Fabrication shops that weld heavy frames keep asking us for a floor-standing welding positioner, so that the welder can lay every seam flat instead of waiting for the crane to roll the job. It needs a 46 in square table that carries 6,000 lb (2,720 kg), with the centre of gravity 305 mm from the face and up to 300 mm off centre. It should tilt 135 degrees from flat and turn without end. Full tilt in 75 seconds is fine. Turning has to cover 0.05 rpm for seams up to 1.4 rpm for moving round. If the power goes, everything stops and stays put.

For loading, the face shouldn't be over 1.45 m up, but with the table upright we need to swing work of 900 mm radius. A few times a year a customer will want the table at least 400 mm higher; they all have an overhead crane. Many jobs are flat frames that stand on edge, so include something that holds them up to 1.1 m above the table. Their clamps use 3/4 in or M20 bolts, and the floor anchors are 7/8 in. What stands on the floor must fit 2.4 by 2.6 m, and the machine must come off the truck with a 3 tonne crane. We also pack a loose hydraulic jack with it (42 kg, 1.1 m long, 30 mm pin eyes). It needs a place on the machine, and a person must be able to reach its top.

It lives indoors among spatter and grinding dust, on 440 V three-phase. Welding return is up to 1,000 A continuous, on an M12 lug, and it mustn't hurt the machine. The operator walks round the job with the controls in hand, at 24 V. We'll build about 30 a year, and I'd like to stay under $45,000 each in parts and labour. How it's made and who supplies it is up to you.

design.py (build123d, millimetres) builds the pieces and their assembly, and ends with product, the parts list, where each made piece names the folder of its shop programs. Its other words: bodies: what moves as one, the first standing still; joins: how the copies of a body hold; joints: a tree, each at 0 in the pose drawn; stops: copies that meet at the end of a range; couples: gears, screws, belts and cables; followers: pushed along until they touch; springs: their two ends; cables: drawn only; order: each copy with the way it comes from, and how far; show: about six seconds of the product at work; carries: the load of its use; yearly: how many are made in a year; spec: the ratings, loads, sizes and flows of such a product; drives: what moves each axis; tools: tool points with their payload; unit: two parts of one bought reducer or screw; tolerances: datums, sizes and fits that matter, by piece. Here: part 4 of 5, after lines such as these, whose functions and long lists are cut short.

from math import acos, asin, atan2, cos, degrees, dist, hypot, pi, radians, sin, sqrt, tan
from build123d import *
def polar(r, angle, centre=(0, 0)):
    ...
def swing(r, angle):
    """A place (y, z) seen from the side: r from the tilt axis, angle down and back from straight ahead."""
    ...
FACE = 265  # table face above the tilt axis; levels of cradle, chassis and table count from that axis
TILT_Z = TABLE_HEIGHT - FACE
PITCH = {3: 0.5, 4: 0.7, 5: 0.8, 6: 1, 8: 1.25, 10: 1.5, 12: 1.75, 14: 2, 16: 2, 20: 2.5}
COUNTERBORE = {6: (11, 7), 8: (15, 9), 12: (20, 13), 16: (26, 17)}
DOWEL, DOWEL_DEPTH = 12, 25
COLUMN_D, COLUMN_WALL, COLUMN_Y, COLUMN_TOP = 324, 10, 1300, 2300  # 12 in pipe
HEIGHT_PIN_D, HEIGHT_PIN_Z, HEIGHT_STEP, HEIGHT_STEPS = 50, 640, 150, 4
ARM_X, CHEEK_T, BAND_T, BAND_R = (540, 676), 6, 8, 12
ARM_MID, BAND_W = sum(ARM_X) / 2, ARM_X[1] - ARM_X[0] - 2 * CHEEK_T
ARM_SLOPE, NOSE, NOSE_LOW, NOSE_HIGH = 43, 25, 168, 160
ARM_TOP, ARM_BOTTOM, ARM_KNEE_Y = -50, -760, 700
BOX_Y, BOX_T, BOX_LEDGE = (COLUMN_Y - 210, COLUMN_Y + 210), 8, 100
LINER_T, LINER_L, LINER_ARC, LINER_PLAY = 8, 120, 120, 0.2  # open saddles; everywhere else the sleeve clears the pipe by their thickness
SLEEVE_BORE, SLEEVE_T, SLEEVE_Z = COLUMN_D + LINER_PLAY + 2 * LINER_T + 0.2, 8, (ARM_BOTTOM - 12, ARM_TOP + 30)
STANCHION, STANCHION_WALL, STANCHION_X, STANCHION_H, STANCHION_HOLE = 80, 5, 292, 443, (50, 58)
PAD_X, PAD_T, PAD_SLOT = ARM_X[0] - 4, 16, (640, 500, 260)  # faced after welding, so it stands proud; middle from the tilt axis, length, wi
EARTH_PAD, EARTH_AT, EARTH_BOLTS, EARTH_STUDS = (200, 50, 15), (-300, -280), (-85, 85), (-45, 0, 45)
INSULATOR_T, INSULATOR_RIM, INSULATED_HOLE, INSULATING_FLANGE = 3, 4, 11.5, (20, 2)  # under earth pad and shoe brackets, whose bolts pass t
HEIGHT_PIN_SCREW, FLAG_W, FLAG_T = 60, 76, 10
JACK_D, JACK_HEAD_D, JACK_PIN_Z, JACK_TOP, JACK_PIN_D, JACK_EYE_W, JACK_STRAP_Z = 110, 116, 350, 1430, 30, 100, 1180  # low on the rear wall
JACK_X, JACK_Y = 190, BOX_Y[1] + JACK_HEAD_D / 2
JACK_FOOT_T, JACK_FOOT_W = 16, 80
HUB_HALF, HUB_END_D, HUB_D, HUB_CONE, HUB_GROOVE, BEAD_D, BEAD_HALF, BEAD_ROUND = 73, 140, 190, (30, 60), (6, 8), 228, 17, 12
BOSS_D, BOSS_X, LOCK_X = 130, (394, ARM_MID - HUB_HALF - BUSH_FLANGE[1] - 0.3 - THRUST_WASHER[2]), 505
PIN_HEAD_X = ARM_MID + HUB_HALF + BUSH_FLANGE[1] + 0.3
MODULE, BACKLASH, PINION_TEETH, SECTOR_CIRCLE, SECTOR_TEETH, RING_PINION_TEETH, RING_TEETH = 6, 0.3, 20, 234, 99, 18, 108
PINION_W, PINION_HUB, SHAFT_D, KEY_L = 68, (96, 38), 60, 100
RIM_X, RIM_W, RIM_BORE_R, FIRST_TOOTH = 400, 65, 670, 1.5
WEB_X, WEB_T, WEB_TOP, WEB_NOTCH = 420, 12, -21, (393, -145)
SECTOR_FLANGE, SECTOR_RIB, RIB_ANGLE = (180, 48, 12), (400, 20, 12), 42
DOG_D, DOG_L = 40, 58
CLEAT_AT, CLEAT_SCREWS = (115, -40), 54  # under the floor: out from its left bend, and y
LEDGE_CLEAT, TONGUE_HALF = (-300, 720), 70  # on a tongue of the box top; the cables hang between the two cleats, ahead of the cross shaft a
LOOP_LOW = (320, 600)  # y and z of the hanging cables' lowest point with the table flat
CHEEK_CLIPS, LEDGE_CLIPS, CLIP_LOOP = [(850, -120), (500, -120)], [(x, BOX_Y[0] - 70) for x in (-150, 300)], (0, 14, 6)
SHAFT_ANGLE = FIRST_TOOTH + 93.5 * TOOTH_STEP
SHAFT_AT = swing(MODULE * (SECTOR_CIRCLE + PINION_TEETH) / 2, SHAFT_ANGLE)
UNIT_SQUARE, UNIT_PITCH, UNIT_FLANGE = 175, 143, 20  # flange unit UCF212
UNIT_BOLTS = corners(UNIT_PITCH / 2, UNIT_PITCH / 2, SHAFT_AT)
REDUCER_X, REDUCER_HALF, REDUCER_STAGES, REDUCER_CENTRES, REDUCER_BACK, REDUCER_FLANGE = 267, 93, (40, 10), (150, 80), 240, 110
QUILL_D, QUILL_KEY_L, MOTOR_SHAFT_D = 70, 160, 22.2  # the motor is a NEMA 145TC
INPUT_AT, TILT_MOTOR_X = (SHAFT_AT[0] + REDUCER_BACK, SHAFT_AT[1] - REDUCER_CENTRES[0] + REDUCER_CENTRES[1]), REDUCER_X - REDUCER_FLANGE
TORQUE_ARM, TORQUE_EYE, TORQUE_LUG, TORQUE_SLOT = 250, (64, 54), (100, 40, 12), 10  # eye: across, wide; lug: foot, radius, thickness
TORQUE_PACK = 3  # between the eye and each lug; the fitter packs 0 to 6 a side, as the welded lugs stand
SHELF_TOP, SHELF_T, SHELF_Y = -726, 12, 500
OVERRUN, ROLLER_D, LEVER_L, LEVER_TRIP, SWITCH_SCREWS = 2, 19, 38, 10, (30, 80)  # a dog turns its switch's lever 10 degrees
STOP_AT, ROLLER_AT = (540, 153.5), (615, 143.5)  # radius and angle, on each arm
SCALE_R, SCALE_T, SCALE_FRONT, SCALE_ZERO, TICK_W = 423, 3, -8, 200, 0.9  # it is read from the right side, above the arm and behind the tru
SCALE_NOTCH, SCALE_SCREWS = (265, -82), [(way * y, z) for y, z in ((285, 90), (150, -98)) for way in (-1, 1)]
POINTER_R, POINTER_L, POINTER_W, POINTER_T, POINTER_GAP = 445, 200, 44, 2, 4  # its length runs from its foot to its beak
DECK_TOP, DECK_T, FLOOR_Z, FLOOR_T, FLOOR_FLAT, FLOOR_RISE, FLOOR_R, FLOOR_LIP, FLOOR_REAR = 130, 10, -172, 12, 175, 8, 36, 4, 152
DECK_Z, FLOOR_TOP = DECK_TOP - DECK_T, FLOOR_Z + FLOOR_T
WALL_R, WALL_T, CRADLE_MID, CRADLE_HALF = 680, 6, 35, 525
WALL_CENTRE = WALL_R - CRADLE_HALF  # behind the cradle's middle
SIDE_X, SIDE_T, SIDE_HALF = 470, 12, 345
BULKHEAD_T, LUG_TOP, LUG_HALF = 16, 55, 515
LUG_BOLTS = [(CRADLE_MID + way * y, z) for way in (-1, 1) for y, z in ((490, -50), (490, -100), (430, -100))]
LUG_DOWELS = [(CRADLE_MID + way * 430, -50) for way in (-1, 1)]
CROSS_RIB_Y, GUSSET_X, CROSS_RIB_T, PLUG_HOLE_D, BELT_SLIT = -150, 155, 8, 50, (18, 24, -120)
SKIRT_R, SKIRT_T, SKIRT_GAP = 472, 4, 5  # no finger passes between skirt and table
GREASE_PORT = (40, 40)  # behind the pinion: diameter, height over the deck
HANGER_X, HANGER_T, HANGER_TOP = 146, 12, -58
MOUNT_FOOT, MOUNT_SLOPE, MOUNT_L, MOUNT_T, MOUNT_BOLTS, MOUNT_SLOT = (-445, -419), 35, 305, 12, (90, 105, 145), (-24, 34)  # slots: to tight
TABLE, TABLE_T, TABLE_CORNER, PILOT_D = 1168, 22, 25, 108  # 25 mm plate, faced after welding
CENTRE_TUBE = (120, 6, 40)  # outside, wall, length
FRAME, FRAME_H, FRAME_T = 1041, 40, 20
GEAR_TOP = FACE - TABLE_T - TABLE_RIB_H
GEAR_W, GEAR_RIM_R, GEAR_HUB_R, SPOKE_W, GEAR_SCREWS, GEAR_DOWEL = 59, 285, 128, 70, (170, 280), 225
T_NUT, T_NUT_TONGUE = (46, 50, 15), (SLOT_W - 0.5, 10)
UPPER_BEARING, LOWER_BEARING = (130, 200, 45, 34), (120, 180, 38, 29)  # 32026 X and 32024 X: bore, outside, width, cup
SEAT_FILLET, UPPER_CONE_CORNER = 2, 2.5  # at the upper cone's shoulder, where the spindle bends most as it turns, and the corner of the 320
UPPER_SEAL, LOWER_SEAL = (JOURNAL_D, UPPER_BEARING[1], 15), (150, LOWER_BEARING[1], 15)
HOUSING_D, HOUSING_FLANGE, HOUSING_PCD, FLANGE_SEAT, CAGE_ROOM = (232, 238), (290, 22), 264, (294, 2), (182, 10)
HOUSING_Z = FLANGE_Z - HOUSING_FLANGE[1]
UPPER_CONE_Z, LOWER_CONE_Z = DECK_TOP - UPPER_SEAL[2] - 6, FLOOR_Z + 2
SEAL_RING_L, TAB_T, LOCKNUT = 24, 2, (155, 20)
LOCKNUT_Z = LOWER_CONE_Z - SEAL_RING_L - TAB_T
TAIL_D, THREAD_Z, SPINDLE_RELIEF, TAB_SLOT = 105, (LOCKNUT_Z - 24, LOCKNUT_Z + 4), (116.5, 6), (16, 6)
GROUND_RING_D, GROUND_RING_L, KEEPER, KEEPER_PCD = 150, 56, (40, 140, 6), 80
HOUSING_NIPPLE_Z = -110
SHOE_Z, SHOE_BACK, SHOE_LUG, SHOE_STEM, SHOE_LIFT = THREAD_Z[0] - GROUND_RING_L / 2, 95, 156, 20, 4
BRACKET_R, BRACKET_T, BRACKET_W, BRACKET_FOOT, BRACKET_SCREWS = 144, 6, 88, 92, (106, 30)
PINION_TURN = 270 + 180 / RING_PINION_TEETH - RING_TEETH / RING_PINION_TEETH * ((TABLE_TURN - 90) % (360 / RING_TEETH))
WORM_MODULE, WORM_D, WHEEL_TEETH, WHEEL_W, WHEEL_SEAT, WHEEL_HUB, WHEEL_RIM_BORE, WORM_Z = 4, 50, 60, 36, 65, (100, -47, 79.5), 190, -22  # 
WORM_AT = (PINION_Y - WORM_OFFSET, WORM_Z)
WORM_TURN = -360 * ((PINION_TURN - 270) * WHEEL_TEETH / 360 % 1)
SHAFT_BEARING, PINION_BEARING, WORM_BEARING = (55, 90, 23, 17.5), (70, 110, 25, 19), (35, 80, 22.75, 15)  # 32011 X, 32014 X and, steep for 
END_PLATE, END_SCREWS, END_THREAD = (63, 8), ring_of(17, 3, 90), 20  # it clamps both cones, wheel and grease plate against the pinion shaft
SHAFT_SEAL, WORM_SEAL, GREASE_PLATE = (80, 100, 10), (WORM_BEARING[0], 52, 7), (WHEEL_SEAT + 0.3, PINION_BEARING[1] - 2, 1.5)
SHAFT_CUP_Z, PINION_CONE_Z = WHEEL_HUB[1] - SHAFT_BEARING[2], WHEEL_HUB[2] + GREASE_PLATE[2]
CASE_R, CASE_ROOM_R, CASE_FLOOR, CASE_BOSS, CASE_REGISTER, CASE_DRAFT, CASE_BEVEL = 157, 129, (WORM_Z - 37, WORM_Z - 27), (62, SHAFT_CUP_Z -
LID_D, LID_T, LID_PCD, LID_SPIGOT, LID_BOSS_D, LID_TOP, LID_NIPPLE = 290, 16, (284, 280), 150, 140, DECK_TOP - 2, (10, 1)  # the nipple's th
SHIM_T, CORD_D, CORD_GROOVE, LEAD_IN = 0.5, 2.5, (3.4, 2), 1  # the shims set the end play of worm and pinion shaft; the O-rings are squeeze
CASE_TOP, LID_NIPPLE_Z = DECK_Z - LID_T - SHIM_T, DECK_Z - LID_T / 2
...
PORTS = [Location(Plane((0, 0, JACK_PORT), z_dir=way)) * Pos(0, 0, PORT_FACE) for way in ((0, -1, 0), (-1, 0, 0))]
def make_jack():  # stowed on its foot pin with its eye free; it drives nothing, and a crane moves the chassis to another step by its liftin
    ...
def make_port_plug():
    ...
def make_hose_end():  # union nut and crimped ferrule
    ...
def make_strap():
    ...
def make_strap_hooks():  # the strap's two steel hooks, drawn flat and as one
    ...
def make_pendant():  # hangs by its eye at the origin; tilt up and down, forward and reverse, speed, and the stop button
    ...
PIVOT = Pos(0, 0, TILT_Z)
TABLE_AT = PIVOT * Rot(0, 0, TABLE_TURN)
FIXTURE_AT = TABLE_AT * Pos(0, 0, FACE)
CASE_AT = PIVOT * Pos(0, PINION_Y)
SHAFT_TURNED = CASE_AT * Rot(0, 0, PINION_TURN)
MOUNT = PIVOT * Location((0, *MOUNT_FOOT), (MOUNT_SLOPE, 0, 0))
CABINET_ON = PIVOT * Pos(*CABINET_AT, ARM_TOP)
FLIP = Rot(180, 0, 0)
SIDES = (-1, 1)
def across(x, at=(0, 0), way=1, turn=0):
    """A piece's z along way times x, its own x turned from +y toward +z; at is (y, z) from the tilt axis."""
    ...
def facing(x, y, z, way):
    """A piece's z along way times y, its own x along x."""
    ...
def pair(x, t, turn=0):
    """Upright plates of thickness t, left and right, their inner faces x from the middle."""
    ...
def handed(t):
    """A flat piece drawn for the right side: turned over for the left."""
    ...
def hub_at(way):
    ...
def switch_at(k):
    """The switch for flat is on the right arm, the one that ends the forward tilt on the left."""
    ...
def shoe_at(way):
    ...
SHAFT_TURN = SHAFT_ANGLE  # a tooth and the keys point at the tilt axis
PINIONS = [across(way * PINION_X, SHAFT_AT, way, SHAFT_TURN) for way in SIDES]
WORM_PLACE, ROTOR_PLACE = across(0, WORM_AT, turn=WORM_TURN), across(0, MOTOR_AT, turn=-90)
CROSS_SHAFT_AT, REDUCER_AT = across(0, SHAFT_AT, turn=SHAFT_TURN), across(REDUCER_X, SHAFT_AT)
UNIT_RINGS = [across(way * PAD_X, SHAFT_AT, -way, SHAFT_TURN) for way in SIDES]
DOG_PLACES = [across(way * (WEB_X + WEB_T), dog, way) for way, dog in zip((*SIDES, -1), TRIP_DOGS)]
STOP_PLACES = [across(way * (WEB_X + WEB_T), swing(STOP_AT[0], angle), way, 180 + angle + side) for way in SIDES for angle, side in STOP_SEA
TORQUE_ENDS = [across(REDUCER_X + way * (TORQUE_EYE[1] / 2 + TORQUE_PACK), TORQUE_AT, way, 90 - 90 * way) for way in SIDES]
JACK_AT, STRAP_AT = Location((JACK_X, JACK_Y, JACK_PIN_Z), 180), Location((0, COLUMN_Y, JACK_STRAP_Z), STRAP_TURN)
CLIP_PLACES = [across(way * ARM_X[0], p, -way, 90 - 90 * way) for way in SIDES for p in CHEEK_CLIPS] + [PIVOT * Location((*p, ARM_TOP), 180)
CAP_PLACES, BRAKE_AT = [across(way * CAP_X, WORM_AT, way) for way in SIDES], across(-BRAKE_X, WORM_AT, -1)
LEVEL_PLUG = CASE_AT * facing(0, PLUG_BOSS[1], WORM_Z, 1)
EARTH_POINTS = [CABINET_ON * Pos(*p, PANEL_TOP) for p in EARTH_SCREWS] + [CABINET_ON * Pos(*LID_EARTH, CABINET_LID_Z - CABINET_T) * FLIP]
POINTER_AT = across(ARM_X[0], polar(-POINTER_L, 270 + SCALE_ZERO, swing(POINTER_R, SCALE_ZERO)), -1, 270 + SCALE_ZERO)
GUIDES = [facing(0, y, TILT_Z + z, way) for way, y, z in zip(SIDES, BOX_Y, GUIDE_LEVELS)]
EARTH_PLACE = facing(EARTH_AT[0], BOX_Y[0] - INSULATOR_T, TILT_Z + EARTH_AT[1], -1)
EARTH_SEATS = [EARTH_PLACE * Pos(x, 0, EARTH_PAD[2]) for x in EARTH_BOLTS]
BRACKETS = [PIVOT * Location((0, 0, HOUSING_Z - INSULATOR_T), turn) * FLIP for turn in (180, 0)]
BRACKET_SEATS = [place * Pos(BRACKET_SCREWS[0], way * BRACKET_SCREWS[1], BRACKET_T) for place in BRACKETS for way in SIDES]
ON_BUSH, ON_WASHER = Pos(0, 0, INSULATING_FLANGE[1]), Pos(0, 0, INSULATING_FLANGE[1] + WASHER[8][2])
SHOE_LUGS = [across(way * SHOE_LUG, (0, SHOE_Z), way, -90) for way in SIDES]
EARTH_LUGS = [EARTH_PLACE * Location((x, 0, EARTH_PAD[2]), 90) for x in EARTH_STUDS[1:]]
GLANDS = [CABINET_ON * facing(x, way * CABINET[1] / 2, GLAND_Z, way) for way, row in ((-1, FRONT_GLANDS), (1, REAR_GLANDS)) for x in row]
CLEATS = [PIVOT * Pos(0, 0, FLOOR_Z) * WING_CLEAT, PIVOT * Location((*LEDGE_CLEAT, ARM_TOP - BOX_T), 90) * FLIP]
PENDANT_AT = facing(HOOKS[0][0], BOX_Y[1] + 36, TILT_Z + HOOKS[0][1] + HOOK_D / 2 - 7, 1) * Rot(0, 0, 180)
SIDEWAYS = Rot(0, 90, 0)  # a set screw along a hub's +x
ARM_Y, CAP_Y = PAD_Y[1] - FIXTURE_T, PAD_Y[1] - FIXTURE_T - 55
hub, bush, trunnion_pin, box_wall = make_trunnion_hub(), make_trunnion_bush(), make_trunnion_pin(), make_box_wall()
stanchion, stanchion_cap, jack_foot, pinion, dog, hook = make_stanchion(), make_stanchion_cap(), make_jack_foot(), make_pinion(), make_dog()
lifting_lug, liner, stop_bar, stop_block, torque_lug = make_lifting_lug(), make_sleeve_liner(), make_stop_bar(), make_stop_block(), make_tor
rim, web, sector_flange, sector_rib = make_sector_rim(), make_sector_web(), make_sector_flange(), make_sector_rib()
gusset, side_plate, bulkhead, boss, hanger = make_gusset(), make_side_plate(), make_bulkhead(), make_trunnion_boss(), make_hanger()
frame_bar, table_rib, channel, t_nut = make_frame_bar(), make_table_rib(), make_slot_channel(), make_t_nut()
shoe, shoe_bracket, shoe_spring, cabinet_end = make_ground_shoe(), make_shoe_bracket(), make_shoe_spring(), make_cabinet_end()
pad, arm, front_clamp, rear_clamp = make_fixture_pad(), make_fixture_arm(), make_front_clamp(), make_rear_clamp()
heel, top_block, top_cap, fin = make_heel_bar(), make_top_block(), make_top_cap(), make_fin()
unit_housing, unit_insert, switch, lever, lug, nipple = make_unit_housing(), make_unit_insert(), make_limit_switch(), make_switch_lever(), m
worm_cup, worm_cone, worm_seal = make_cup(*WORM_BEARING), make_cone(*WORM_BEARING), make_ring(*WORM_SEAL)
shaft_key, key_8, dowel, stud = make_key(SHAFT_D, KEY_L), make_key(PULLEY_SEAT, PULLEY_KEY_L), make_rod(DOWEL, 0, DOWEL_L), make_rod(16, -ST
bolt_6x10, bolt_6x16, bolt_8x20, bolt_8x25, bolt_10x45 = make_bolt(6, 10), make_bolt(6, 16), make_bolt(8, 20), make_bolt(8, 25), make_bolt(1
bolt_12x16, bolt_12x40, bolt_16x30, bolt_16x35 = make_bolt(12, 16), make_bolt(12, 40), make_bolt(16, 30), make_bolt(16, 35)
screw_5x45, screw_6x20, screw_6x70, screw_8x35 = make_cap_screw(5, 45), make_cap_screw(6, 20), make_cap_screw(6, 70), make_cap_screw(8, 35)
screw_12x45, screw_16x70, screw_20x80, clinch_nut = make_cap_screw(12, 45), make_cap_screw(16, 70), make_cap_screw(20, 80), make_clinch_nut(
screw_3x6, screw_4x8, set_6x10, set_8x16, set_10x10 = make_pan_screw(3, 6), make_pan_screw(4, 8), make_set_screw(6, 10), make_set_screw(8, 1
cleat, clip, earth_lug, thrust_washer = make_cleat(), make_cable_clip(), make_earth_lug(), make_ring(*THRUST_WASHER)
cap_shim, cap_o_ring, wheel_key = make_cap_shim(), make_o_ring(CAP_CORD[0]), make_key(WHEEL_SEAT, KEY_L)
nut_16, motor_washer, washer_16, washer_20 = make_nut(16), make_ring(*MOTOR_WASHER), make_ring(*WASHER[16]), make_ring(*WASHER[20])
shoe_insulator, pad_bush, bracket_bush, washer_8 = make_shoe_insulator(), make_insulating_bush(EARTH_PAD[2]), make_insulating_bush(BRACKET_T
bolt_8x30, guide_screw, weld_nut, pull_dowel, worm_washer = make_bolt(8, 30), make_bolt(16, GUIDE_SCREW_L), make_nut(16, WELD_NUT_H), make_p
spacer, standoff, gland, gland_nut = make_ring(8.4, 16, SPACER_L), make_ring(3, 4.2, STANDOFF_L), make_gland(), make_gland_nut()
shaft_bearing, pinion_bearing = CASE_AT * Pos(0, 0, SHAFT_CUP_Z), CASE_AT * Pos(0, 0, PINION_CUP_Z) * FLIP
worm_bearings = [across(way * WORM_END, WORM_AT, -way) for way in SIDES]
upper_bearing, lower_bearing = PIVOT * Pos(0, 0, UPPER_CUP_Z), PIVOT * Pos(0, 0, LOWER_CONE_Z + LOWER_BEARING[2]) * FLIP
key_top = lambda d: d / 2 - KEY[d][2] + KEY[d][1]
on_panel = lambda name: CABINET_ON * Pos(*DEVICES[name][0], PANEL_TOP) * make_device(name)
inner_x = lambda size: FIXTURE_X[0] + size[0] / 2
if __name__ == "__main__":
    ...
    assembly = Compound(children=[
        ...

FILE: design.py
        *[across(way * ARM_MID + end * HUB_HALF, way=end) * bush for way in SIDES for end in SIDES],  # Trunnion bush
        *[facing(0, y, TILT_Z, -1) * box_wall for y in (BOX_Y[0] + BOX_T, BOX_Y[1])],  # Box wall
        PIVOT * Pos(0, COLUMN_Y, ARM_TOP - BOX_T) * make_box_top(),  # Box top-1
        PIVOT * Pos(0, COLUMN_Y, ARM_BOTTOM) * make_box_bottom(),  # Box bottom-1
        PIVOT * Pos(0, COLUMN_Y, SLEEVE_Z[0]) * make_sleeve(),  # Sleeve-1
        *[PIVOT * Location((0, COLUMN_Y, z), turn) * liner for z, turn in ((SLEEVE_Z[0], 180), (SLEEVE_Z[1] - LINER_L, 0))],  # Sleeve liner
        *[place * weld_nut for place in GUIDES],  # Guide nut
        *[place * Pos(0, 0, WELD_NUT_H) * nut_16 for place in GUIDES],  # Guide locknut
        *[place * Pos(0, 0, GUIDE_SCREW_L - (BOX_Y[1] - BOX_Y[0] - COLUMN_D) / 2) * guide_screw for place in GUIDES],  # Guide screw
        facing(0, BOX_Y[1], HEIGHT_PIN_Z, 1) * make_height_pin(),  # Height pin-1
        facing(0, BOX_Y[1], HEIGHT_PIN_Z, 1) * Rot(0, 0, -90) * make_pin_flag(),  # Pin flag-1
        PIVOT * Pos(0, 0, SHELF_TOP - SHELF_T) * make_drive_shelf(),  # Drive shelf-1
        *[place * torque_lug for place in TORQUE_ENDS],  # Torque lug
        *[PIVOT * Location((way * STANCHION_X, COLUMN_Y, ARM_TOP), 180) * stanchion for way in SIDES],  # Stanchion
        *[PIVOT * Pos(way * STANCHION_X, COLUMN_Y, ARM_TOP + STANCHION_H) * stanchion_cap for way in SIDES],  # Stanchion cap
        *[Pos(JACK_X, JACK_Y, JACK_PIN_Z - TILT_Z) * place * jack_foot for place in pair(JACK_SPAN / 2 - JACK_FOOT_T, JACK_FOOT_T, -90)],  # Jack foot
        across(JACK_X + JACK_SPAN / 2, (JACK_Y, JACK_PIN_Z - TILT_Z)) * make_jack_pin(),  # Jack pin-1
        JACK_AT * make_jack(),  # Jack-1
        JACK_AT * PORTS[0] * make_port_plug(),  # Port plug-1
        JACK_AT * PORTS[1] * make_hose_end(),  # Hose end-1
        STRAP_AT * make_strap(),  # Strap-1
        STRAP_AT * make_strap_hooks(),  # Strap hooks-1
        EARTH_PLACE * make_earth_pad(),  # Earth pad-1
        EARTH_PLACE * Pos(0, 0, -INSULATOR_T) * make_pad_insulator(),  # Pad insulator-1
        *[PIVOT * Pos(x, BOX_Y[1], z) * hook for x, z in HOOKS],  # Pendant hook
        PENDANT_AT * make_pendant(),  # Pendant-1
        POINTER_AT * make_pointer(),  # Pointer-1
        *[switch_at(k) * switch for k in (0, 1)],  # Limit switch
        *[switch_at(k) * Rot(0, 0, turn) * lever for k, turn in enumerate((LEVER_TRIP, 0))],  # Switch lever
        CROSS_SHAFT_AT * make_cross_shaft(),  # Cross shaft-1
        CROSS_SHAFT_AT * make_left_stub(),  # Left stub-1
        CROSS_SHAFT_AT * make_right_stub(),  # Right stub-1
        *[place * pinion for place in PINIONS],  # Pinion
        *[across(way * PAD_X, SHAFT_AT, -way) * unit_housing for way in SIDES],  # Flange unit
        *[place * unit_insert for place in UNIT_RINGS],  # Flange unit ring
        REDUCER_AT * make_reducer_case(),  # Reducer case-1
        REDUCER_AT * Rot(0, 0, SHAFT_TURN) * make_reducer_output(),  # Reducer output-1
        REDUCER_AT * SECOND_WORM * make_reducer_layshaft(),  # Reducer layshaft-1
        REDUCER_AT * FIRST_WORM * make_reducer_input(),  # Reducer input-1
        across(TILT_MOTOR_X, INPUT_AT) * make_tilt_motor(),  # Tilt motor-1
        across(TILT_MOTOR_X, INPUT_AT) * make_tilt_rotor(),  # Tilt rotor-1
        PIVOT * Pos(0, 0, DECK_Z) * make_deck(),  # Deck-1
        PIVOT * Pos(0, 0, FLOOR_Z) * make_floor(),  # Floor-1
        PIVOT * Pos(0, 0, FLOOR_Z) * FLIP * make_flange_pad(),  # Flange pad-1
        PIVOT * Pos(0, CRADLE_MID + WALL_CENTRE) * make_cradle_wall(),  # Cradle wall-1
        PIVOT * Location((0, CRADLE_MID - WALL_CENTRE), 180) * make_rear_wall(),  # Rear wall-1
        facing(0, CROSS_RIB_Y, TILT_Z, -1) * make_cross_rib(),  # Cross rib-1
        *[place * gusset for place in pair(GUSSET_X, CROSS_RIB_T)],  # Gusset
        *[across(way * BOSS_X[1], way=way) * thrust_washer for way in SIDES],  # Thrust washer
        *[place * side_plate for place in pair(SIDE_X, SIDE_T)],  # Side plate
        *[place * bulkhead for place in pair(WEB_X - BULKHEAD_T, BULKHEAD_T)],  # Bulkhead
        *[across(way * BOSS_X[0], way=way, turn=-90) * boss for way in SIDES],  # Trunnion boss
        *[across(way * PIN_HEAD_X, way=way, turn=-90) * trunnion_pin for way in SIDES],  # Trunnion pin
        PIVOT * Pos(0, 0, DECK_TOP) * make_skirt(),  # Skirt-1
        PIVOT * facing(0, SKIRT_R, DECK_TOP + GREASE_PORT[1], 1) * make_skirt_plug(),  # Skirt plug-1
        *[place * hanger for place in pair(HANGER_X, HANGER_T)],  # Hanger
        MOUNT * Pos(0, 0, -MOUNT_T) * make_motor_plate(),  # Motor plate-1
        across(SIDE_X + SIDE_T) * make_tilt_scale(),  # Tilt scale-1
        *[place * rim for place in pair(RIM_X, RIM_W, 180 + FIRST_TOOTH)],  # Sector rim
        *[place * web for place in pair(WEB_X, WEB_T)],  # Sector web
        *[PIVOT * Location((way * (RIM_X + SECTOR_FLANGE[1] / 2), SECTOR_FLANGE[0] / 2 + 0.5 - RIM_BORE_R, WEB_TOP + SECTOR_FLANGE[2] / 2), 90) * sector_flange for way in SIDES],  # Sector flange
        *[across(way * (WEB_X - SECTOR_RIB[1] / 2), swing(RIM_BORE_R - 0.2 - SECTOR_RIB[0] / 2, RIB_ANGLE), turn=RIB_ANGLE) * Rot(90, 0, 0) * sector_rib for way in SIDES],  # Sector rib
        *[place * stop_block for place in STOP_PLACES],  # Stop block
        *[place * dog for place in DOG_PLACES],  # Dog
        *[place * cleat for place in CLEATS],  # Cleat
        *[place * clip for place in CLIP_PLACES],  # Cable clip
        PIVOT * make_spindle_housing(),  # Spindle housing-1
        TABLE_AT * make_spindle(),  # Spindle-1
        upper_bearing * make_cup(*UPPER_BEARING),  # Upper cup-1
        upper_bearing * make_cone(*UPPER_BEARING, UPPER_CONE_CORNER),  # Upper cone-1
        lower_bearing * make_cup(*LOWER_BEARING),  # Lower cup-1
        lower_bearing * make_cone(*LOWER_BEARING),  # Lower cone-1
        PIVOT * Pos(0, 0, DECK_TOP - UPPER_SEAL[2]) * make_ring(*UPPER_SEAL),  # Upper seal-1
        PIVOT * Pos(0, 0, LOWER_CONE_Z - 3 - LOWER_SEAL[2]) * make_ring(*LOWER_SEAL),  # Lower seal-1
        PIVOT * Pos(0, 0, LOWER_CONE_Z - SEAL_RING_L) * make_seal_ring(),  # Seal ring-1
        TABLE_AT * Pos(0, 0, LOCKNUT_Z) * make_tab_washer(),  # Tab washer-1
        TABLE_AT * Pos(0, 0, LOCKNUT_Z - LOCKNUT[1]) * make_locknut(),  # Locknut-1
        PIVOT * Pos(0, 0, THREAD_Z[0] - GROUND_RING_L) * make_ground_ring(),  # Ground ring-1
        TABLE_AT * Pos(0, 0, THREAD_Z[0] - GROUND_RING_L - KEEPER[2]) * make_ring_keeper(),  # Ring keeper-1
        *[shoe_at(way) * shoe for way in SIDES],  # Ground shoe
        *[shoe_at(way) * Pos(0, 0, SHOE_BACK) * shoe_spring for way in SIDES],  # Shoe spring
        *[place * shoe_bracket for place in BRACKETS],  # Shoe bracket
        *[place * Pos(BRACKET_MID, 0, -INSULATOR_T) * shoe_insulator for place in BRACKETS],  # Shoe insulator
        *[place * lug for place in SHOE_LUGS + EARTH_LUGS],  # Cable lug
        CASE_AT * make_worm_case(),  # Worm case-1
        CASE_AT * make_case_lid(),  # Case lid-1
        CASE_AT * Pos(0, 0, CASE_TOP) * make_lid_shim(),  # Lid shim-1
        CASE_AT * Pos(0, 0, LID_CORD[1]) * make_o_ring(LID_CORD[0]),  # Lid O-ring-1
        SHAFT_TURNED * make_pinion_shaft(),  # Pinion shaft-1
        SHAFT_TURNED * Pos(0, 0, WORM_Z) * make_worm_wheel(),  # Worm wheel-1
        SHAFT_TURNED * Pos(0, 0, WORM_Z) * make_wheel_hub(),  # Wheel hub-1
        CASE_AT * Pos(0, 0, WHEEL_HUB[2]) * make_grease_plate(),  # Grease plate-1
        SHAFT_TURNED * Pos(0, 0, SHAFT_CUP_Z - END_PLATE[1]) * make_end_plate(),  # End plate-1
        shaft_bearing * make_cup(*SHAFT_BEARING),  # Shaft cup-1
        shaft_bearing * make_cone(*SHAFT_BEARING),  # Shaft cone-1
        pinion_bearing * make_cup(*PINION_BEARING),  # Pinion cup-1
        pinion_bearing * make_cone(*PINION_BEARING),  # Pinion cone-1
        CASE_AT * Pos(0, 0, LID_TOP - SHAFT_SEAL[2]) * make_ring(*SHAFT_SEAL),  # Shaft seal-1
        WORM_PLACE * make_worm(),  # Worm-1
        *[place * worm_cup for place in worm_bearings],  # Worm cup
        *[place * worm_cone for place in worm_bearings],  # Worm cone
        *[across(way * WORM_SHOULDER, WORM_AT, way) * worm_washer for way in SIDES],  # Worm washer
        CAP_PLACES[0] * make_brake_cap(),  # Brake cap-1
        CAP_PLACES[1] * make_seal_cap(),  # Seal cap-1
        *[place * Pos(0, 0, -SHIM_T) * cap_shim for place in CAP_PLACES],  # Cap shim
        *[place * Pos(0, 0, CAP_CORD[1]) * cap_o_ring for place in CAP_PLACES],  # Cap O-ring
        *[place * Pos(0, 0, top - WORM_SEAL[2]) * worm_seal for place, top in zip(CAP_PLACES, (BRAKE_CAP_T, CAP_T))],  # Worm seal
        BRAKE_AT * make_brake(),  # Brake-1
        across(-BRAKE_X, WORM_AT, -1, WORM_TURN) * make_brake_disc(),  # Brake disc-1
        WORM_PLACE * Pos(0, 0, BELT_X) * make_worm_pulley(),  # Worm pulley-1
        ROTOR_PLACE * Pos(0, 0, BELT_X) * make_motor_pulley(),  # Motor pulley-1
        across(BELT_X, MOTOR_AT, turn=degrees(atan2(WORM_AT[1] - MOTOR_AT[1], WORM_AT[0] - MOTOR_AT[0]))) * make_belt(),  # Belt-1
        across(0, MOTOR_AT, turn=MOUNT_SLOPE) * make_rotation_motor(),  # Rotation motor-1
        ROTOR_PLACE * make_rotation_rotor(),  # Rotation rotor-1
        TABLE_AT * Pos(0, 0, FACE - TABLE_T) * make_table_plate(),  # Table plate-1
        *[TABLE_AT * Rot(0, 0, 90 * k) * Pos(0, (FRAME - FRAME_T) / 2, FACE - TABLE_T - FRAME_H) * frame_bar for k in range(4)],  # Frame bar
        *[TABLE_AT * Location((0, 0, GEAR_TOP), 90 * k) * table_rib for k in range(4)],  # Table rib
        *[TABLE_AT * Location((0, 0, FACE - TABLE_T), 45 + 90 * k) * channel for k in range(4)],  # Slot channel
        TABLE_AT * Pos(0, 0, FACE - TABLE_T - CENTRE_TUBE[2]) * make_centre_tube(),  # Centre tube-1
        TABLE_AT * Pos(0, 0, GEAR_TOP - GEAR_W) * make_ring_gear(),  # Ring gear-1
        *[FIXTURE_AT * Pos(way * sum(FIXTURE_X) / 2, sum(PAD_Y) / 2, FIXTURE_T / 2) * pad for way in SIDES],  # Fixture pad
        *[FIXTURE_AT * Pos(way * sum(FIXTURE_X) / 2, ARM_Y + FIXTURE_T / 2, (FIXTURE_TOP + FIXTURE_T) / 2) * arm for way in SIDES],  # Fixture arm
        *[FIXTURE_AT * place * front_clamp for place in handed(CLAMP_T)],  # Front clamp
        *[FIXTURE_AT * place * rear_clamp for place in handed(CLAMP_T)],  # Rear clamp
        *[FIXTURE_AT * Pos(way * inner_x(HEEL), ARM_Y - HEEL[1] / 2, FIXTURE_T + HEEL[2] / 2) * heel for way in SIDES],  # Heel bar
        *[FIXTURE_AT * Pos(way * inner_x(TOP_BLOCK), ARM_Y - TOP_BLOCK[1] / 2, FIXTURE_TOP - 52) * top_block for way in SIDES],  # Top block
        *[FIXTURE_AT * Pos(way * inner_x(TOP_CAP), CAP_Y + TOP_CAP[1] / 2, FIXTURE_TOP + TOP_CAP[2] / 2) * top_cap for way in SIDES],  # Top cap
        *[FIXTURE_AT * Pos(way * (FIXTURE_X[0] + FIN_X) - FIN_T / 2, CAP_Y, FIXTURE_TOP + TOP_CAP[2]) * Location(Plane.YZ) * fin for way in SIDES],  # Fin
        *[FIXTURE_AT * Location((x, y, -TABLE_T), turn) * t_nut for x, y, turn in STUDS],  # T-nut
        *[FIXTURE_AT * Pos(x, y, STUD_L - TABLE_T - T_NUT[2]) * stud for x, y, _ in STUDS],  # Stud
        *[FIXTURE_AT * Pos(x, y, CLAMP_T) * washer_16 for x, y, _ in STUDS],  # Stud washer
        *[FIXTURE_AT * Pos(x, y, CLAMP_T + WASHER[16][2]) * nut_16 for x, y, _ in STUDS],  # Stud nut
        CABINET_ON * make_cabinet(),  # Cabinet-1
        *[CABINET_ON * Pos(x, 0, 0) * Location(Plane.YZ) * cabinet_end for x in (-CABINET[0] / 2, CABINET[0] / 2 - CABINET_T)],  # Cabinet end
        CABINET_ON * Pos(0, 0, CABINET_LID_Z) * FLIP * make_cabinet_lid(),  # Cabinet lid-1
        CABINET_ON * Pos(0, 0, CABINET_LID_Z - CABINET_T - GASKET_T) * make_lid_gasket(),  # Lid gasket-1
        CABINET_ON * Pos(*KNOB_AT, CABINET_LID_Z - CABINET_T - GASKET_T) * make_knob_gasket(),  # Knob gasket-1
        CABINET_ON * Pos(0, 0, PANEL_TOP - PANEL_T) * make_panel(),  # Panel-1
        *[CABINET_ON * Pos(*p, CABINET_T) * spacer for p in CABINET_BOLTS],  # Spacer
        on_panel("Disconnect"),  # Disconnect-1
        on_panel("Fuse block"),  # Fuse block-1
        on_panel("Main contactor"),  # Main contactor-1
        on_panel("Transformer"),  # Transformer-1
        on_panel("Reversing contactor"),  # Reversing contactor-1
        on_panel("Speed control"),  # Speed control-1
        on_panel("Terminal strip"),  # Terminal strip-1
        *[CABINET_ON * Pos(*p, PANEL_TOP - PANEL_T) * standoff for p in STANDOFFS],  # Standoff
        CABINET_ON * Pos(*BOARD_AT, PANEL_TOP - PANEL_T + STANDOFF_L) * make_relay_board(),  # Relay board-1
        *[place * gland for place in GLANDS],  # Gland
        *[place * Pos(0, 0, -CABINET_T) * FLIP * gland_nut for place in GLANDS],  # Gland nut
        *[CABINET_ON * Pos(*p, PANEL_TOP - PANEL_T + STANDOFF_L + BOARD[2]) * screw_3x6 for p in STANDOFFS],  # Board screw
        *[CABINET_ON * Pos(*p, PANEL_TOP + 3) * screw_4x8 for p in DEVICE_SCREWS],  # Panel screw
        *[place * earth_lug for place in EARTH_POINTS],  # Earth lug
        *[place * Pos(0, 0, EARTH_LUG_T) * screw_4x8 for place in EARTH_POINTS[:-1]],  # Earth screw
        CABINET_ON * Pos(*LID_EARTH, CABINET_LID_Z) * screw_4x8,  # Lid earth screw-1
        EARTH_POINTS[-1] * Pos(0, 0, EARTH_LUG_T) * make_nut(4),  # Lid earth nut-1
        *[CABINET_ON * facing(x, way * (CABINET[1] / 2 - CABINET_T), LID_SCREW_Z, -way) * clinch_nut for way in SIDES for x in CABINET_LID_SCREWS],  # Clinch nut
        *[CABINET_ON * facing(x, way * (CABINET[1] / 2 + CABINET_T + LID_PLAY), LID_SCREW_Z, way) * screw_4x8 for way in SIDES for x in CABINET_LID_SCREWS],  # Lid screw
        *[CABINET_ON * Pos(*p, PANEL_TOP) * bolt_8x25 for p in CABINET_BOLTS],  # Cabinet bolt

        *[across(x, SHAFT_AT, turn=SHAFT_TURN) * shaft_key for x in PINION_KEYS],  # Shaft key
        across(REDUCER_X, SHAFT_AT, turn=SHAFT_TURN) * make_key(QUILL_D, QUILL_KEY_L),  # Reducer key-1
        *[SHAFT_TURNED * Location((0, 0, WHEEL_KEY_Z), turn) * wheel_key for turn in (0, 180)],  # Wheel key
        *[place * Pos(0, 0, PULLEY_KEY_X) * key_8 for place in (ROTOR_PLACE, WORM_PLACE)],  # Pulley key
        WORM_PLACE * Pos(0, 0, BRAKE_KEY_X) * make_key(BRAKE_SEAT, BRAKE_KEY_L),  # Brake key-1
        *[place * Pos(key_top(SHAFT_D) + 16, 0, -PINION_HUB[1] / 2) * SIDEWAYS * set_8x16 for place in PINIONS],  # Pinion screw
        *[place * Pos(key_top(PULLEY_SEAT) + 10, 0, PULLEY_X + PULLEY_HUB[1] / 2) * SIDEWAYS * set_6x10 for place in (ROTOR_PLACE, WORM_PLACE)],  # Pulley screw
        facing(0, BOX_Y[1] + FLAG_T, HEIGHT_PIN_Z + HEIGHT_PIN_SCREW, 1) * bolt_8x20,  # Keeper bolt-1
        across(JACK_X - JACK_SPAN / 2 - 0.2, (JACK_Y, JACK_PIN_Z - TILT_Z), -1) * make_ring(17, 40, 6),  # Jack washer-1
        across(JACK_X - JACK_SPAN / 2 - 6.2, (JACK_Y, JACK_PIN_Z - TILT_Z), -1) * nut_16,  # Jack nut-1
        *[place * pad_bush for place in EARTH_SEATS],  # Pad bush
        *[place * ON_BUSH * washer_8 for place in EARTH_SEATS],  # Pad washer
        *[place * ON_WASHER * bolt_8x30 for place in EARTH_SEATS],  # Earth bolt
        *[place * Pos(0, 0, LUG_T) * bolt_12x16 for place in SHOE_LUGS + EARTH_LUGS],  # Lug bolt
        *[place * Pos(0, 0, CLIP_T) * bolt_6x10 for place in CLIP_PLACES],  # Clip bolt
        *[place * Pos(SHAFT_D / 2 + 10, 0, COLLAR_SCREW) * SIDEWAYS * set_10x10 for place in UNIT_RINGS],  # Collar screw
        *[across(ARM_X[0] - POINTER_T, p, -1) * bolt_6x10 for p in POINTER_HOLES],  # Pointer bolt
        *[across(SIDE_X + SIDE_T + SCALE_T, p) * bolt_6x10 for p in SCALE_SCREWS],  # Scale bolt
        *[switch_at(k) * Pos(-s, 0, SWITCH_H - 6) * screw_5x45 for k in (0, 1) for s in SWITCH_SCREWS],  # Switch screw
        *[across(way * (PAD_X - UNIT_FLANGE), p, -way) * bolt_16x35 for way in SIDES for p in UNIT_BOLTS],  # Unit bolt
        *[place * Pos(0, 0, TORQUE_LUG[2]) * washer_20 for place in TORQUE_ENDS],  # Torque washer
        *[place * Pos(0, 0, -TORQUE_PACK) * washer_20 for place in TORQUE_ENDS],  # Torque packing
        TORQUE_ENDS[0] * Pos(0, 0, TORQUE_LUG[2] + WASHER[20][2]) * make_bolt(20, 120),  # Torque bolt-1
        TORQUE_ENDS[1] * Pos(0, 0, TORQUE_LUG[2] + WASHER[20][2]) * make_nut(20),  # Torque nut-1
        *[PIVOT * Pos(way * LOCK_X, 0, COUNTERBORE[12][1] - BOSS_D / 2) * FLIP * screw_12x45 for way in SIDES],  # Lock screw
        *[across(way * (WEB_X + WEB_T), p, way) * bolt_16x30 for way in SIDES for p in LUG_BOLTS],  # Sector bolt
        *[across(way * (WEB_X - BULKHEAD_T), p, way) * dowel for way in SIDES for p in LUG_DOWELS],  # Sector dowel
        *[place * Pos(0, 0, DOG_L - COUNTERBORE[16][1]) * screw_16x70 for place in DOG_PLACES],  # Dog screw
        *[place * Pos(0, 0, -WEB_T) * FLIP * nut_16 for place in DOG_PLACES],  # Dog nut
        *[place * Pos(0, way * CLEAT_SCREWS, 10) * bolt_8x20 for place in CLEATS for way in SIDES],  # Cleat bolt
        *[TABLE_AT * Pos(*p, THREAD_Z[0] - GROUND_RING_L - KEEPER[2]) * FLIP * bolt_6x16 for p in TAIL_SCREWS],  # Tail bolt
        *[PIVOT * Pos(*p, HOUSING_Z) * FLIP * bolt_12x40 for p in HOUSING_BOLTS],  # Housing bolt
        *[place * bracket_bush for place in BRACKET_SEATS],  # Bracket bush
        *[place * ON_BUSH * washer_8 for place in BRACKET_SEATS],  # Bracket washer
        *[place * ON_WASHER * bolt_8x25 for place in BRACKET_SEATS],  # Bracket bolt
        *[PIVOT * Pos(*p, DECK_TOP) * bolt_10x45 for p in DECK_BOLTS],  # Deck bolt
        *[CASE_AT * Pos(*p, DECK_Z - COUNTERBORE[6][1]) * screw_6x20 for p in LID_SCREWS],  # Case screw
        *[SHAFT_TURNED * Pos(*p, SHAFT_CUP_Z - END_PLATE[1]) * FLIP * bolt_8x25 for p in END_SCREWS],  # End bolt
        *[CAP_PLACES[1] * Pos(*p, CAP_T) * bolt_8x25 for p in CAP_HOLES],  # Cap bolt
        *[CAP_PLACES[0] * Pos(*p, BRAKE_CAP_T - COUNTERBORE[8][1]) * screw_8x35 for p in CAP_HOLES],  # Brake cap screw
        *[BRAKE_AT * Pos(*p, BRAKE_L) * screw_6x70 for p in BRAKE_HOLES],  # Brake screw
        LEVEL_PLUG * make_ring(*PLUG_WASHER),  # Plug washer-1
        LEVEL_PLUG * Pos(0, 0, PLUG_WASHER[2]) * bolt_12x16,  # Oil plug-1
        CASE_AT * Pos(0, 0, CASE_BOSS[1]) * FLIP * make_set_screw(DRAIN_THREAD[0], DRAIN_L),  # Drain plug-1
        CASE_AT * facing(*VENT_AT, 1) * make_breather(),  # Breather-1
        *[MOUNT * Pos(*p) * motor_washer for p in MOTOR_BOLTS],  # Motor washer
        *[MOUNT * Pos(*p, MOTOR_WASHER[2]) * bolt_12x40 for p in MOTOR_BOLTS],  # Motor bolt
        *[TABLE_AT * Pos(*p, GEAR_TOP) * screw_20x80 for p in HEAD_SCREWS],  # Spindle screw
        *[TABLE_AT * Pos(*p, GEAR_TOP - GEAR_W + COUNTERBORE[16][1]) * FLIP * screw_16x70 for p in GEAR_HOLES],  # Gear screw
        *[TABLE_AT * Pos(*p, GEAR_TOP - GEAR_W) * pull_dowel for p in GEAR_DOWELS],  # Gear dowel
        *[hub_at(way) * Location(Plane(NIPPLE_SEAT, z_dir=-Vector(NIPPLE_WAY))) * Pos(0, 0, 0.1) * nipple for way in SIDES],  # Hub nipple
        PIVOT * facing(0, HOUSING_D[0] / 2, HOUSING_NIPPLE_Z, 1) * nipple,  # Spindle nipple-1
        CASE_AT * facing(0, LID_D / 2, LID_NIPPLE_Z, 1) * make_grease_nipple(LID_NIPPLE[0]),  # Lid nipple-1
    ])


def every(name, count):
    return [f"{name}-{k + 1}" for k in range(count)]


def some(name, *numbers):
    return [f"{name}-{k}" for k in numbers]


def one(*names):
    return [f"{name}-1" for name in names]


def two(*names):
    return [copy for name in names for copy in every(name, 2)]


def joined(kind, first, *others):
    return [[first, other, kind] for other in others]


def put(copies, way=None, travel=100, **words):
    step = {"put": [copies] if isinstance(copies, str) else copies, **words}
    return {**step, "from": list(way), "travel": travel} if way else step


def built(name, *steps):
    return {"group": name, "steps": list(steps)}


def made(material, finish, *names, **words):
    return {name: {"folder": name.lower().replace(" ", "_").replace("-", "_"), "material": material, "finish": finish, **words} for name in names}


def bought(what, *names, **words):
    return {name: {"bought": what, **words} for name in names}


def thread(male, d, pitch, start, end):
    return {"male": male, "d": d, "pitch": pitch, "from": list(start), "to": list(end)}


def at(y_z, x=0):
    return [x, y_z[0], TILT_Z + y_z[1]]


def hinge(name, on, moves, place, axis, **words):
    return {"name": name, "type": "hinge", "on": on, "moves": moves, "at": place, "axis": list(axis), **words}


def cable(d, *points, finish="black rubber"):
    """A point is (body, place) or (body, place, direction); without a direction the cable heads from the point before to the one after."""
    places = [Vector(*p[1]) for p in points]
    ways = [Vector(*p[2]) if len(p) > 2 else places[min(k + 1, len(points) - 1)] - places[max(k - 1, 0)] for k, p in enumerate(points)]
    return {"d": d, "finish": finish, "through": [[p[0], list(place), list(way.normalized())] for p, place, way in zip(points, places, ways)]}


def in_cabinet(x, y, z):
    return (CABINET_AT[0] + x, CABINET_AT[1] + y, TILT_Z + ARM_TOP + z)


def terminal(name, pole, row):
    (x, y), length, width, height, poles = DEVICES[name]
    return in_cabinet(x + (pole + 0.5 - poles / 2) * length / poles, y + row * width * 3 / 8, PANEL_TOP + 0.6 * height)


def board_terminal(use):
    x, y = BOARD_TERMINALS[use]
    return in_cabinet(BOARD_AT[0] + x, BOARD_AT[1] + y + (4 if y > 0 else -4), PANEL_TOP - PANEL_T + STANDOFF_L + BOARD[2])


def loom(d, start, end, rise, finish):
    """The wires between two devices, drawn as one that arches from terminal to terminal"""
    top = ((start[0] + end[0]) / 2, (start[1] + end[1]) / 2, TILT_Z + ARM_TOP + rise)
    return cable(d, ("frame", start, UP), ("frame", top, (end[0] - start[0], end[1] - start[1], 0)), ("frame", end, DOWN), finish=finish)


def from_strip(k):
    """From the terminal strip out through front gland k."""
    (_, y), _, width, _, _ = DEVICES["Terminal strip"]
    return [("frame", in_cabinet(FRONT_GLANDS[k], s, GLAND_Z), FRONT) for s in (y - width / 2, -CABINET[1] / 2 - 30)]


def in_lug(place):
    return placed(place, 26, 0, LUG_BARREL / 2)


def through_cleat(cleat, k, way=1):
    return [(("cradle", "frame")[cleat], placed(CLEATS[cleat], way * s, CLEAT_WAYS[k][0], 36), (0, way, 0)) for s in (-16, 16)]


def hanging(k):
    """From the cleat on the chassis to the one under the cradle, through way k of both, with slack for the whole tilt and for the rotation motor's lead, which swings up under the loop."""
    return [*through_cleat(1, k, -1), ("frame", (LEDGE_CLEAT[0] + CLEAT_WAYS[k][0], *LOOP_LOW), FRONT), *through_cleat(0, k, -1)]


def coiled(turns):
    """Loops of the pendant's lead on their hook."""
    x, top = HOOKS[1][0], TILT_Z + HOOKS[1][1] + HOOK_D
    loop = ((0, 0, RIGHT), (110, 250, DOWN), (0, 480, LEFT), (-110, 250, UP))
    return [("frame", (x + dx, BOX_Y[1] + 8 + 3 * k, top - drop), way) for k in range(4 * turns + 1) for dx, drop, way in [loop[k % 4]]]


def through_clip(k, way):
    return [("frame", tuple(Vector(placed(CLIP_PLACES[k], *CLIP_LOOP)) + Vector(way) * s), way) for s in (-8, 8)]


def to_switch(k):
    """Along the arm and into limit switch k."""
    into = [("frame", placed(switch_at(k), -s, 0, 14), (0, *swing(1, ROLLER_AT[1]))) for s in (150, 95)]
    return [*through_clip(2 - 2 * k, FRONT), *through_clip(3 - 2 * k, FRONT), ("frame", (into[0][1][0], 310, 840), DOWN), *into]


def earth_point(k):
    return placed(EARTH_POINTS[k], *EARTH_BARREL)


def placed(place, *point):
    return tuple((place * Pos(*point)).position)


UP, DOWN, LEFT, RIGHT, FRONT, REAR = (0, 0, 1), (0, 0, -1), (-1, 0, 0), (1, 0, 0), (0, -1, 0), (0, 1, 0)
OUT, IN = {1: LEFT, 2: RIGHT}, {1: RIGHT, 2: LEFT}
OFF_SHAFT, OFF_MOUNT, OFF_NOSE = (0, *polar(1, SHAFT_ANGLE)), (0, *polar(1, MOUNT_SLOPE + 90)), (0, *polar(-1, -ARM_SLOPE))
OFF_PINION, OFF_WORM, OFF_WING = (*polar(1, PINION_TURN), 0), (0, *polar(1, WORM_TURN)), tuple(Plane(WING_CLEAT).z_dir)
PAINT, BASE_PAINT, YELLOW = "#46666e paint", "#5f6f6a paint", "#e2a90f paint"
S235, S355, C45, CRMO = "mild steel S235", "structural steel S355", "steel C45", "alloy steel 42CrMo4"
TILT_DRIVE = "shaft-mounted gearmotor: double worm gearbox reducer 400:1, 2,000 N m (4,000 peak), steel hollow output 70 mm, rubber-bushed torque arm; brake motor 2 hp 1,750 rpm 460 V three-phase, NEMA 145TC, spring-set brake 14 N m"
ROTATION_MOTOR = "DC shunt motor 2 hp 850/2,100 rpm 360 V, foot mounted"
WORM_WHEEL = "throated worm wheel of a matched set, module 4, 60 teeth, centres 145, 1,800 N m: centrifugally cast bronze CuSn12Ni on a steel hub"
BRAKE = "spring-set brake 32 N m with friction flange, coil 205 V DC 40 W, bore 25"
STRAP = "rubber tarp strap 16 x 5 with two S-hooks"
LIMIT_SWITCH = "roller lever limit switch 24 V 3 A, normally closed, spring return"
SECTOR_RATIO, RING_RATIO, BELT_RATIO = SECTOR_CIRCLE / PINION_TEETH, RING_TEETH / RING_PINION_TEETH, PULLEY_DATUM[1] / PULLEY_DATUM[0]
TILT_RATIO, ROTATION_RATIO = SECTOR_RATIO * REDUCER_STAGES[0] * REDUCER_STAGES[1], RING_RATIO * WHEEL_TEETH * BELT_RATIO
TILT_TORQUE, ROTATION_TORQUE = round(8.14 * TILT_RATIO * 0.52, -2), round(16.8 * ROTATION_RATIO * 0.45, -2)  # motor N m x ratio x efficiency
PAYLOAD, PAYLOAD_ABOVE = 2720, 305
STUD_COUNT, SHOES, LEVERS = len(STUDS), ("left shoe", "right shoe"), ("flat switch", "full tilt switch")
HOSE_END = (STANCHION_X, COLUMN_Y + STANCHION / 2, TILT_Z + ARM_TOP + STANCHION_H - STANCHION_HOLE[1])

product = {
    "name": "Welding positioner",
    "yearly": 30,
    "pieces": {
        **made(S235, BASE_PAINT, "Base sole", "Leg sole", "Leg web", "Leg flange", "Column plate", "Rear web", "Step", "Step leg", "Column cap"),
        **made(S355, BASE_PAINT, "Column"),
        **made(S235, PAINT, "Cross tie", "Cross web", "Outer cheek", "Inner cheek", "Bearing pad", "Lower band", "Upper band", "Box top", "Box bottom", "Sleeve", "Drive shelf", "Jack foot", "Skirt", "Shoe bracket", "Box wall", "Pendant hook", "Sleeve liner", "Torque lug"),
        **made(S355, "zinc steel", "Height pin", "Pin flag"),
        **made(S235, "zinc steel", "Ring keeper"),
        **made("steel DC01", "steel", "Lid shim", "Cap shim", "Grease plate"),
        **made(S355, "steel", "End plate"),
        **made(S355, PAINT, "Trunnion hub", "Deck", "Floor", "Flange pad", "Cradle wall", "Rear wall", "Cross rib", "Gusset", "Side plate", "Bulkhead", "Trunnion boss", "Hanger", "Motor plate"),
        **made(S355, PAINT, "Sector web", "Sector flange", "Sector rib", "Frame bar", "Table rib", "Slot channel", "Centre tube", "Stop bar", "Stop block", "Lifting lug"),
        **made(C45, PAINT, "Brake cap", "Seal cap"),
        **made(CRMO, PAINT, "Trunnion pin"),
        **made("cast iron", PAINT, "Spindle housing", "Worm case", "Case lid"),
        **made("cast iron", "blackened steel", "Motor pulley", "Worm pulley"),
        **made(S235, "#33312f paint", "Stanchion", "Stanchion cap", "Heel bar", "Top block", "Top cap", "Fin"),
        **made(S235, "#34303f paint", "Fixture arm"),
        **made(S235, "blackened steel", "Tilt scale"),
        **made(S235, "#9c5148 paint", "Fixture pad"),
        **made(S235, "steel", "Front clamp", "Rear clamp"),
        **made(S355, "steel", "Table plate"),
        **made(C45, "steel", "Sector rim", "Spindle", "Seal ring"),
        **made(C45, "blackened steel", "Dog", "Jack pin"),
        **made(C45, "blackened steel", "T-nut", threads=[thread(False, 16, 2, (0, 0, T_NUT_TONGUE[1]), (0, 0, -T_NUT[2]))]),
        **made(S355, "steel", "Cross shaft"),
        **made(CRMO, "steel", "Left stub", "Right stub", "Pinion", "Pinion shaft", "Ring gear"),
        **made("phosphor bronze", "bronze", "Trunnion bush", "Ground shoe"),
        **made("copper", "copper", "Ground ring", "Earth pad"),
        **made("spring steel", "blackened steel", "Shoe spring"),
        **made("steel DC01", "#b4b9b8 paint", "Cabinet", "Cabinet end", "Cabinet lid"),
        **made("steel DC01", "zinc steel", "Panel", "Pointer"),
        **made("foam", "black rubber", "Lid gasket", "Knob gasket"),
        **made("phenolic laminate", "#6b4226 plastic", "Pad insulator", "Shoe insulator"),
        **made("FR4", "green", "Relay board"),
        **bought("hydraulic cylinder, bore 90, stroke 760, cross-tube ends", "Jack", finish=YELLOW, material="steel", grams=42000,
                 threads=[thread(False, d, 1.5, placed(port, 0, 0, 0), placed(port, 0, 0, -PORT_DEPTH)) for d, port in zip(PORT_D, PORTS)]),
        **bought("screw plug M24 x 1.5", "Port plug", finish="zinc steel", material="steel", threads=[thread(True, PORT_D[0], 1.5, (0, 0, 0), (0, 0, 1 - PORT_DEPTH))]),
        **bought("crimped hose end M16 x 1.5", "Hose end", finish="zinc steel", material="steel", threads=[thread(True, PORT_D[1], 1.5, (0, 0, 0), (0, 0, 1 - PORT_DEPTH))]),
        **bought(STRAP, "Strap", finish="black rubber", material="rubber EPDM", grams=130),
        **bought(STRAP, "Strap hooks", finish="zinc steel", material="steel"),
        **bought("pendant station 24 V: two hold-to-run tilt buttons, latching forward and reverse, speed potentiometer and emergency stop", "Pendant", finish="yellow plastic", material="PC", grams=900),
        **bought(LIMIT_SWITCH, "Limit switch", finish="dark grey paint", material="zinc", grams=400),
        **bought(LIMIT_SWITCH, "Switch lever", finish="zinc steel", material="steel", grams=50),
        **bought("flange bearing unit UCF212", "Flange unit", finish=PAINT, material="cast iron", grams=2800),
        **bought("flange bearing unit UCF212", "Flange unit ring", finish="steel", material="steel", grams=1400, threads=[thread(False, 10, 1.5, (UNIT_RING[0] / 2, 0, COLLAR_SCREW), (SHAFT_D / 2, 0, COLLAR_SCREW))]),
        **bought(TILT_DRIVE, "Reducer case", finish=PAINT, material="cast iron", grams=62000),
        **bought(TILT_DRIVE, "Reducer output", finish="steel", material="steel", grams=19000),
        **bought(TILT_DRIVE, "Reducer layshaft", finish="steel", material="steel", grams=8500),
        **bought(TILT_DRIVE, "Reducer input", finish="steel", material="steel", grams=1400),
        **bought(TILT_DRIVE, "Tilt motor", finish=PAINT, material="cast iron", grams=22000),
        **bought(TILT_DRIVE, "Tilt rotor", finish="steel", material="steel", grams=7000),
        **bought("worm shaft of a matched set, module 4, single start, 50 across, case-hardened, thread and journals ground", "Worm", finish="steel", material="steel"),
        **bought(WORM_WHEEL, "Worm wheel", finish="bronze", material="bronze"),
        **bought(WORM_WHEEL, "Wheel hub", finish="steel", material="steel"),
        **bought(BRAKE, "Brake", finish="zinc steel", material="steel", grams=5200),
        **bought(BRAKE, "Brake disc", finish="steel", material="steel", grams=500),
        **bought(ROTATION_MOTOR, "Rotation motor", finish=PAINT, material="cast iron", grams=56000, threads=[thread(False, 12, 1.75, (x, y, z), (x, y - 28, z)) for x, y, z in MOTOR_FEET]),
        **bought(ROTATION_MOTOR, "Rotation rotor", finish="steel", material="steel", grams=22000),
        **bought("banded V-belt, two ribs XPZ 1800, cogged", "Belt", finish="black rubber", material="rubber CR", grams=330),
        **bought("cup of tapered roller bearing 32026 X", "Upper cup", finish="steel", material="steel", grams=1500),
        **bought("cone of tapered roller bearing 32026 X", "Upper cone", finish="steel", material="steel", grams=3500),
        **bought("cup of tapered roller bearing 32024 X", "Lower cup", finish="steel", material="steel", grams=1000),
        **bought("cone of tapered roller bearing 32024 X", "Lower cone", finish="steel", material="steel", grams=2300),
        **bought("cup of tapered roller bearing 32011 X", "Shaft cup", finish="steel", material="steel", grams=160),
        **bought("cone of tapered roller bearing 32011 X", "Shaft cone", finish="steel", material="steel", grams=390),
        **bought("cup of tapered roller bearing 32014 X", "Pinion cup", finish="steel", material="steel", grams=250),
        **bought("cone of tapered roller bearing 32014 X", "Pinion cone", finish="steel", material="steel", grams=600),
        **bought("cup of tapered roller bearing 31307", "Worm cup", finish="steel", material="steel", grams=190),
        **bought("cone of tapered roller bearing 31307", "Worm cone", finish="steel", material="steel", grams=330),
        **bought("support washer DIN 988 SS 35 x 45 x 2.5, hardened", "Worm washer", finish="steel", material="steel"),
        **{name: {"bought": "radial lip seal {} x {} x {}".format(*size), "finish": "black rubber", "material": "rubber NBR"}
           for name, size in (("Upper seal", UPPER_SEAL), ("Lower seal", LOWER_SEAL), ("Shaft seal", SHAFT_SEAL), ("Worm seal", WORM_SEAL))},
        **bought("tab washer MB 24", "Tab washer", finish="steel", material="steel"),
        **bought("bearing locknut KM 24, M120 x 2", "Locknut", finish="blackened steel", material="steel", threads=[thread(False, LOWER_BEARING[0], 2, (0, 0, 0), (0, 0, LOCKNUT[1]))]),
        **bought("cable lug 185 mm2, M12", "Cable lug", finish="copper", material="copper"),
        **bought("earth lug 4 mm2, M4, with toothed lock washer", "Earth lug", finish="zinc steel", material="copper"),
        **{name: {"bought": f"insulating flanged bush for M8, glass-fibre laminate, sleeve {t + INSULATOR_T - 1} long", "finish": "#c9b66b plastic", "material": "phenolic laminate"}
           for name, t in (("Pad bush", EARTH_PAD[2]), ("Bracket bush", BRACKET_T))},
        **bought("cable clip 8 mm, M6", "Cable clip", finish="black plastic", material="PA6"),
        **bought("shim washer DIN 988 SS 75 x 95 x 3.5", "Thrust washer", finish="steel", material="steel"),
        **bought("copper sealing washer DIN 7603 A 12 x 18", "Plug washer", finish="copper", material="copper"),
        **bought(f"ORING {LID_CORD[0]}x{CORD_D}", "Lid O-ring"),
        **bought(f"ORING {CAP_CORD[0]}x{CORD_D}", "Cap O-ring"),
        **bought("four-way cable cleat", "Cleat", finish="black plastic", material="PA6"),
        **bought("blanking plug 40", "Skirt plug", finish="black rubber", material="rubber NBR"),
        **bought("vented filler plug M16 x 1.5 with sealing ring", "Breather", finish="brass", material="brass", threads=[thread(True, *VENT_THREAD, (0, 0, 0), (0, 0, -10))]),
        **bought("taper screw plug DIN 906 M12 x 1.5", "Drain plug", finish="zinc steel", material="steel", threads=[thread(True, *DRAIN_THREAD, (0, 0, 0), (0, 0, -DRAIN_L))]),
        **bought("grease nipple DIN 71412 A M10 x 1", "Lid nipple", finish="zinc steel", material="steel", threads=[thread(True, *LID_NIPPLE, (0, 0, 0), (0, 0, -7))]),
        **bought("grease nipple DIN 71412 A M8", "Hub nipple", "Spindle nipple", finish="zinc steel", material="steel", threads=[thread(True, 8, 1.25, (0, 0, 0), (0, 0, -7))]),
        **bought("parallel key DIN 6885 A 20 x 12 x 160", "Reducer key", finish="steel", material="steel"),
        **bought("parallel key DIN 6885 A 18 x 11 x 100", "Shaft key", "Wheel key", finish="steel", material="steel"),
        **bought("parallel key DIN 6885 A 8 x 7 x 40", "Pulley key", finish="steel", material="steel"),
        **bought("parallel key DIN 6885 A 8 x 7 x 25", "Brake key", finish="steel", material="steel"),
        **bought("lockable main switch, three poles, 600 V 25 A", "Disconnect", finish="dark grey plastic", material="PA6", grams=400),
        **bought("fuse block with three fuses, 600 V 15 A", "Fuse block", finish="black plastic", material="bakelite", grams=450),
        **bought("contactor 460 V 18 A, coil 24 V DC", "Main contactor", finish="dark grey plastic", material="PA6", grams=500),
        **bought("control transformer with primary fuses and rectifier, 440 V to 24 V DC 100 VA", "Transformer", finish="black paint", material="steel", grams=2600),
        **bought("interlocked reversing contactor with overload relay, 460 V 9 A, coils 24 V DC", "Reversing contactor", finish="dark grey plastic", material="PA6", grams=1100),
        **bought("reversing thyristor speed control board on its heat sink, 440 V to 360 V DC 8 A, with field regulator, brake output, current limit and no restart after a power loss", "Speed control", finish="green plastic", material="aluminium", grams=1300),
        **bought("terminal strip, 22 poles, 600 V 20 A", "Terminal strip", finish="grey plastic", material="PA6", grams=250),
        **bought("cable gland M20 x 1.5", "Gland", finish="black plastic", material="PA6", threads=[thread(True, GLAND_D, 1.5, (0, 0, 0), (0, 0, -10))]),
        **bought("gland locknut M20 x 1.5", "Gland nut", finish="black plastic", material="PA6", threads=[thread(False, GLAND_D, 1.5, (0, 0, 0), (0, 0, 6))]),
        **bought("steel spacer 8.4 x 16 x 10", "Spacer", finish="zinc steel", material="steel"),
        **bought("heavy washer DIN 7349 M16", "Jack washer", finish="zinc steel", material="steel"),
        **bought("heavy washer 13 x 32 x 4", "Motor washer", finish="zinc steel", material="steel"),
        # Screws and nuts on the cradle, the table and the shafts are set with thread locker, which isn't drawn
        **bought("CLINCH M4", "Clinch nut"),
        **bought(f"STANDOFF M3x{STANDOFF_L}", "Standoff"),
        **bought(f"ROD M16x{STUD_L}", "Stud", finish="zinc steel"),
        **bought(f"ISO2338 {DOWEL}x{DOWEL_L}", "Sector dowel"),
        **bought(f"pull dowel ISO 8735 {DOWEL} m6 x {PULL_DOWEL[0]}", "Gear dowel", finish="steel", material="steel"),
        **bought("ISO7089 M16", "Stud washer", finish="zinc steel"),
        **bought("ISO7089 M20", "Torque washer", "Torque packing"),
        **bought("ISO7089 M8", "Pad washer", "Bracket washer"),
        **bought("ISO4032 M20", "Torque nut"),
        **bought("ISO4032 M16", "Stud nut", "Jack nut", "Dog nut", "Guide locknut", finish="zinc steel"),
        **bought("hexagon weld nut DIN 929 M16, unplated", "Guide nut", finish=PAINT, material="steel", threads=[thread(False, 16, PITCH[16], (0, 0, 0), (0, 0, WELD_NUT_H))]),
        **bought("ISO4032 M4", "Lid earth nut"),
        **bought("ISO7045 M3x6", "Board screw"),
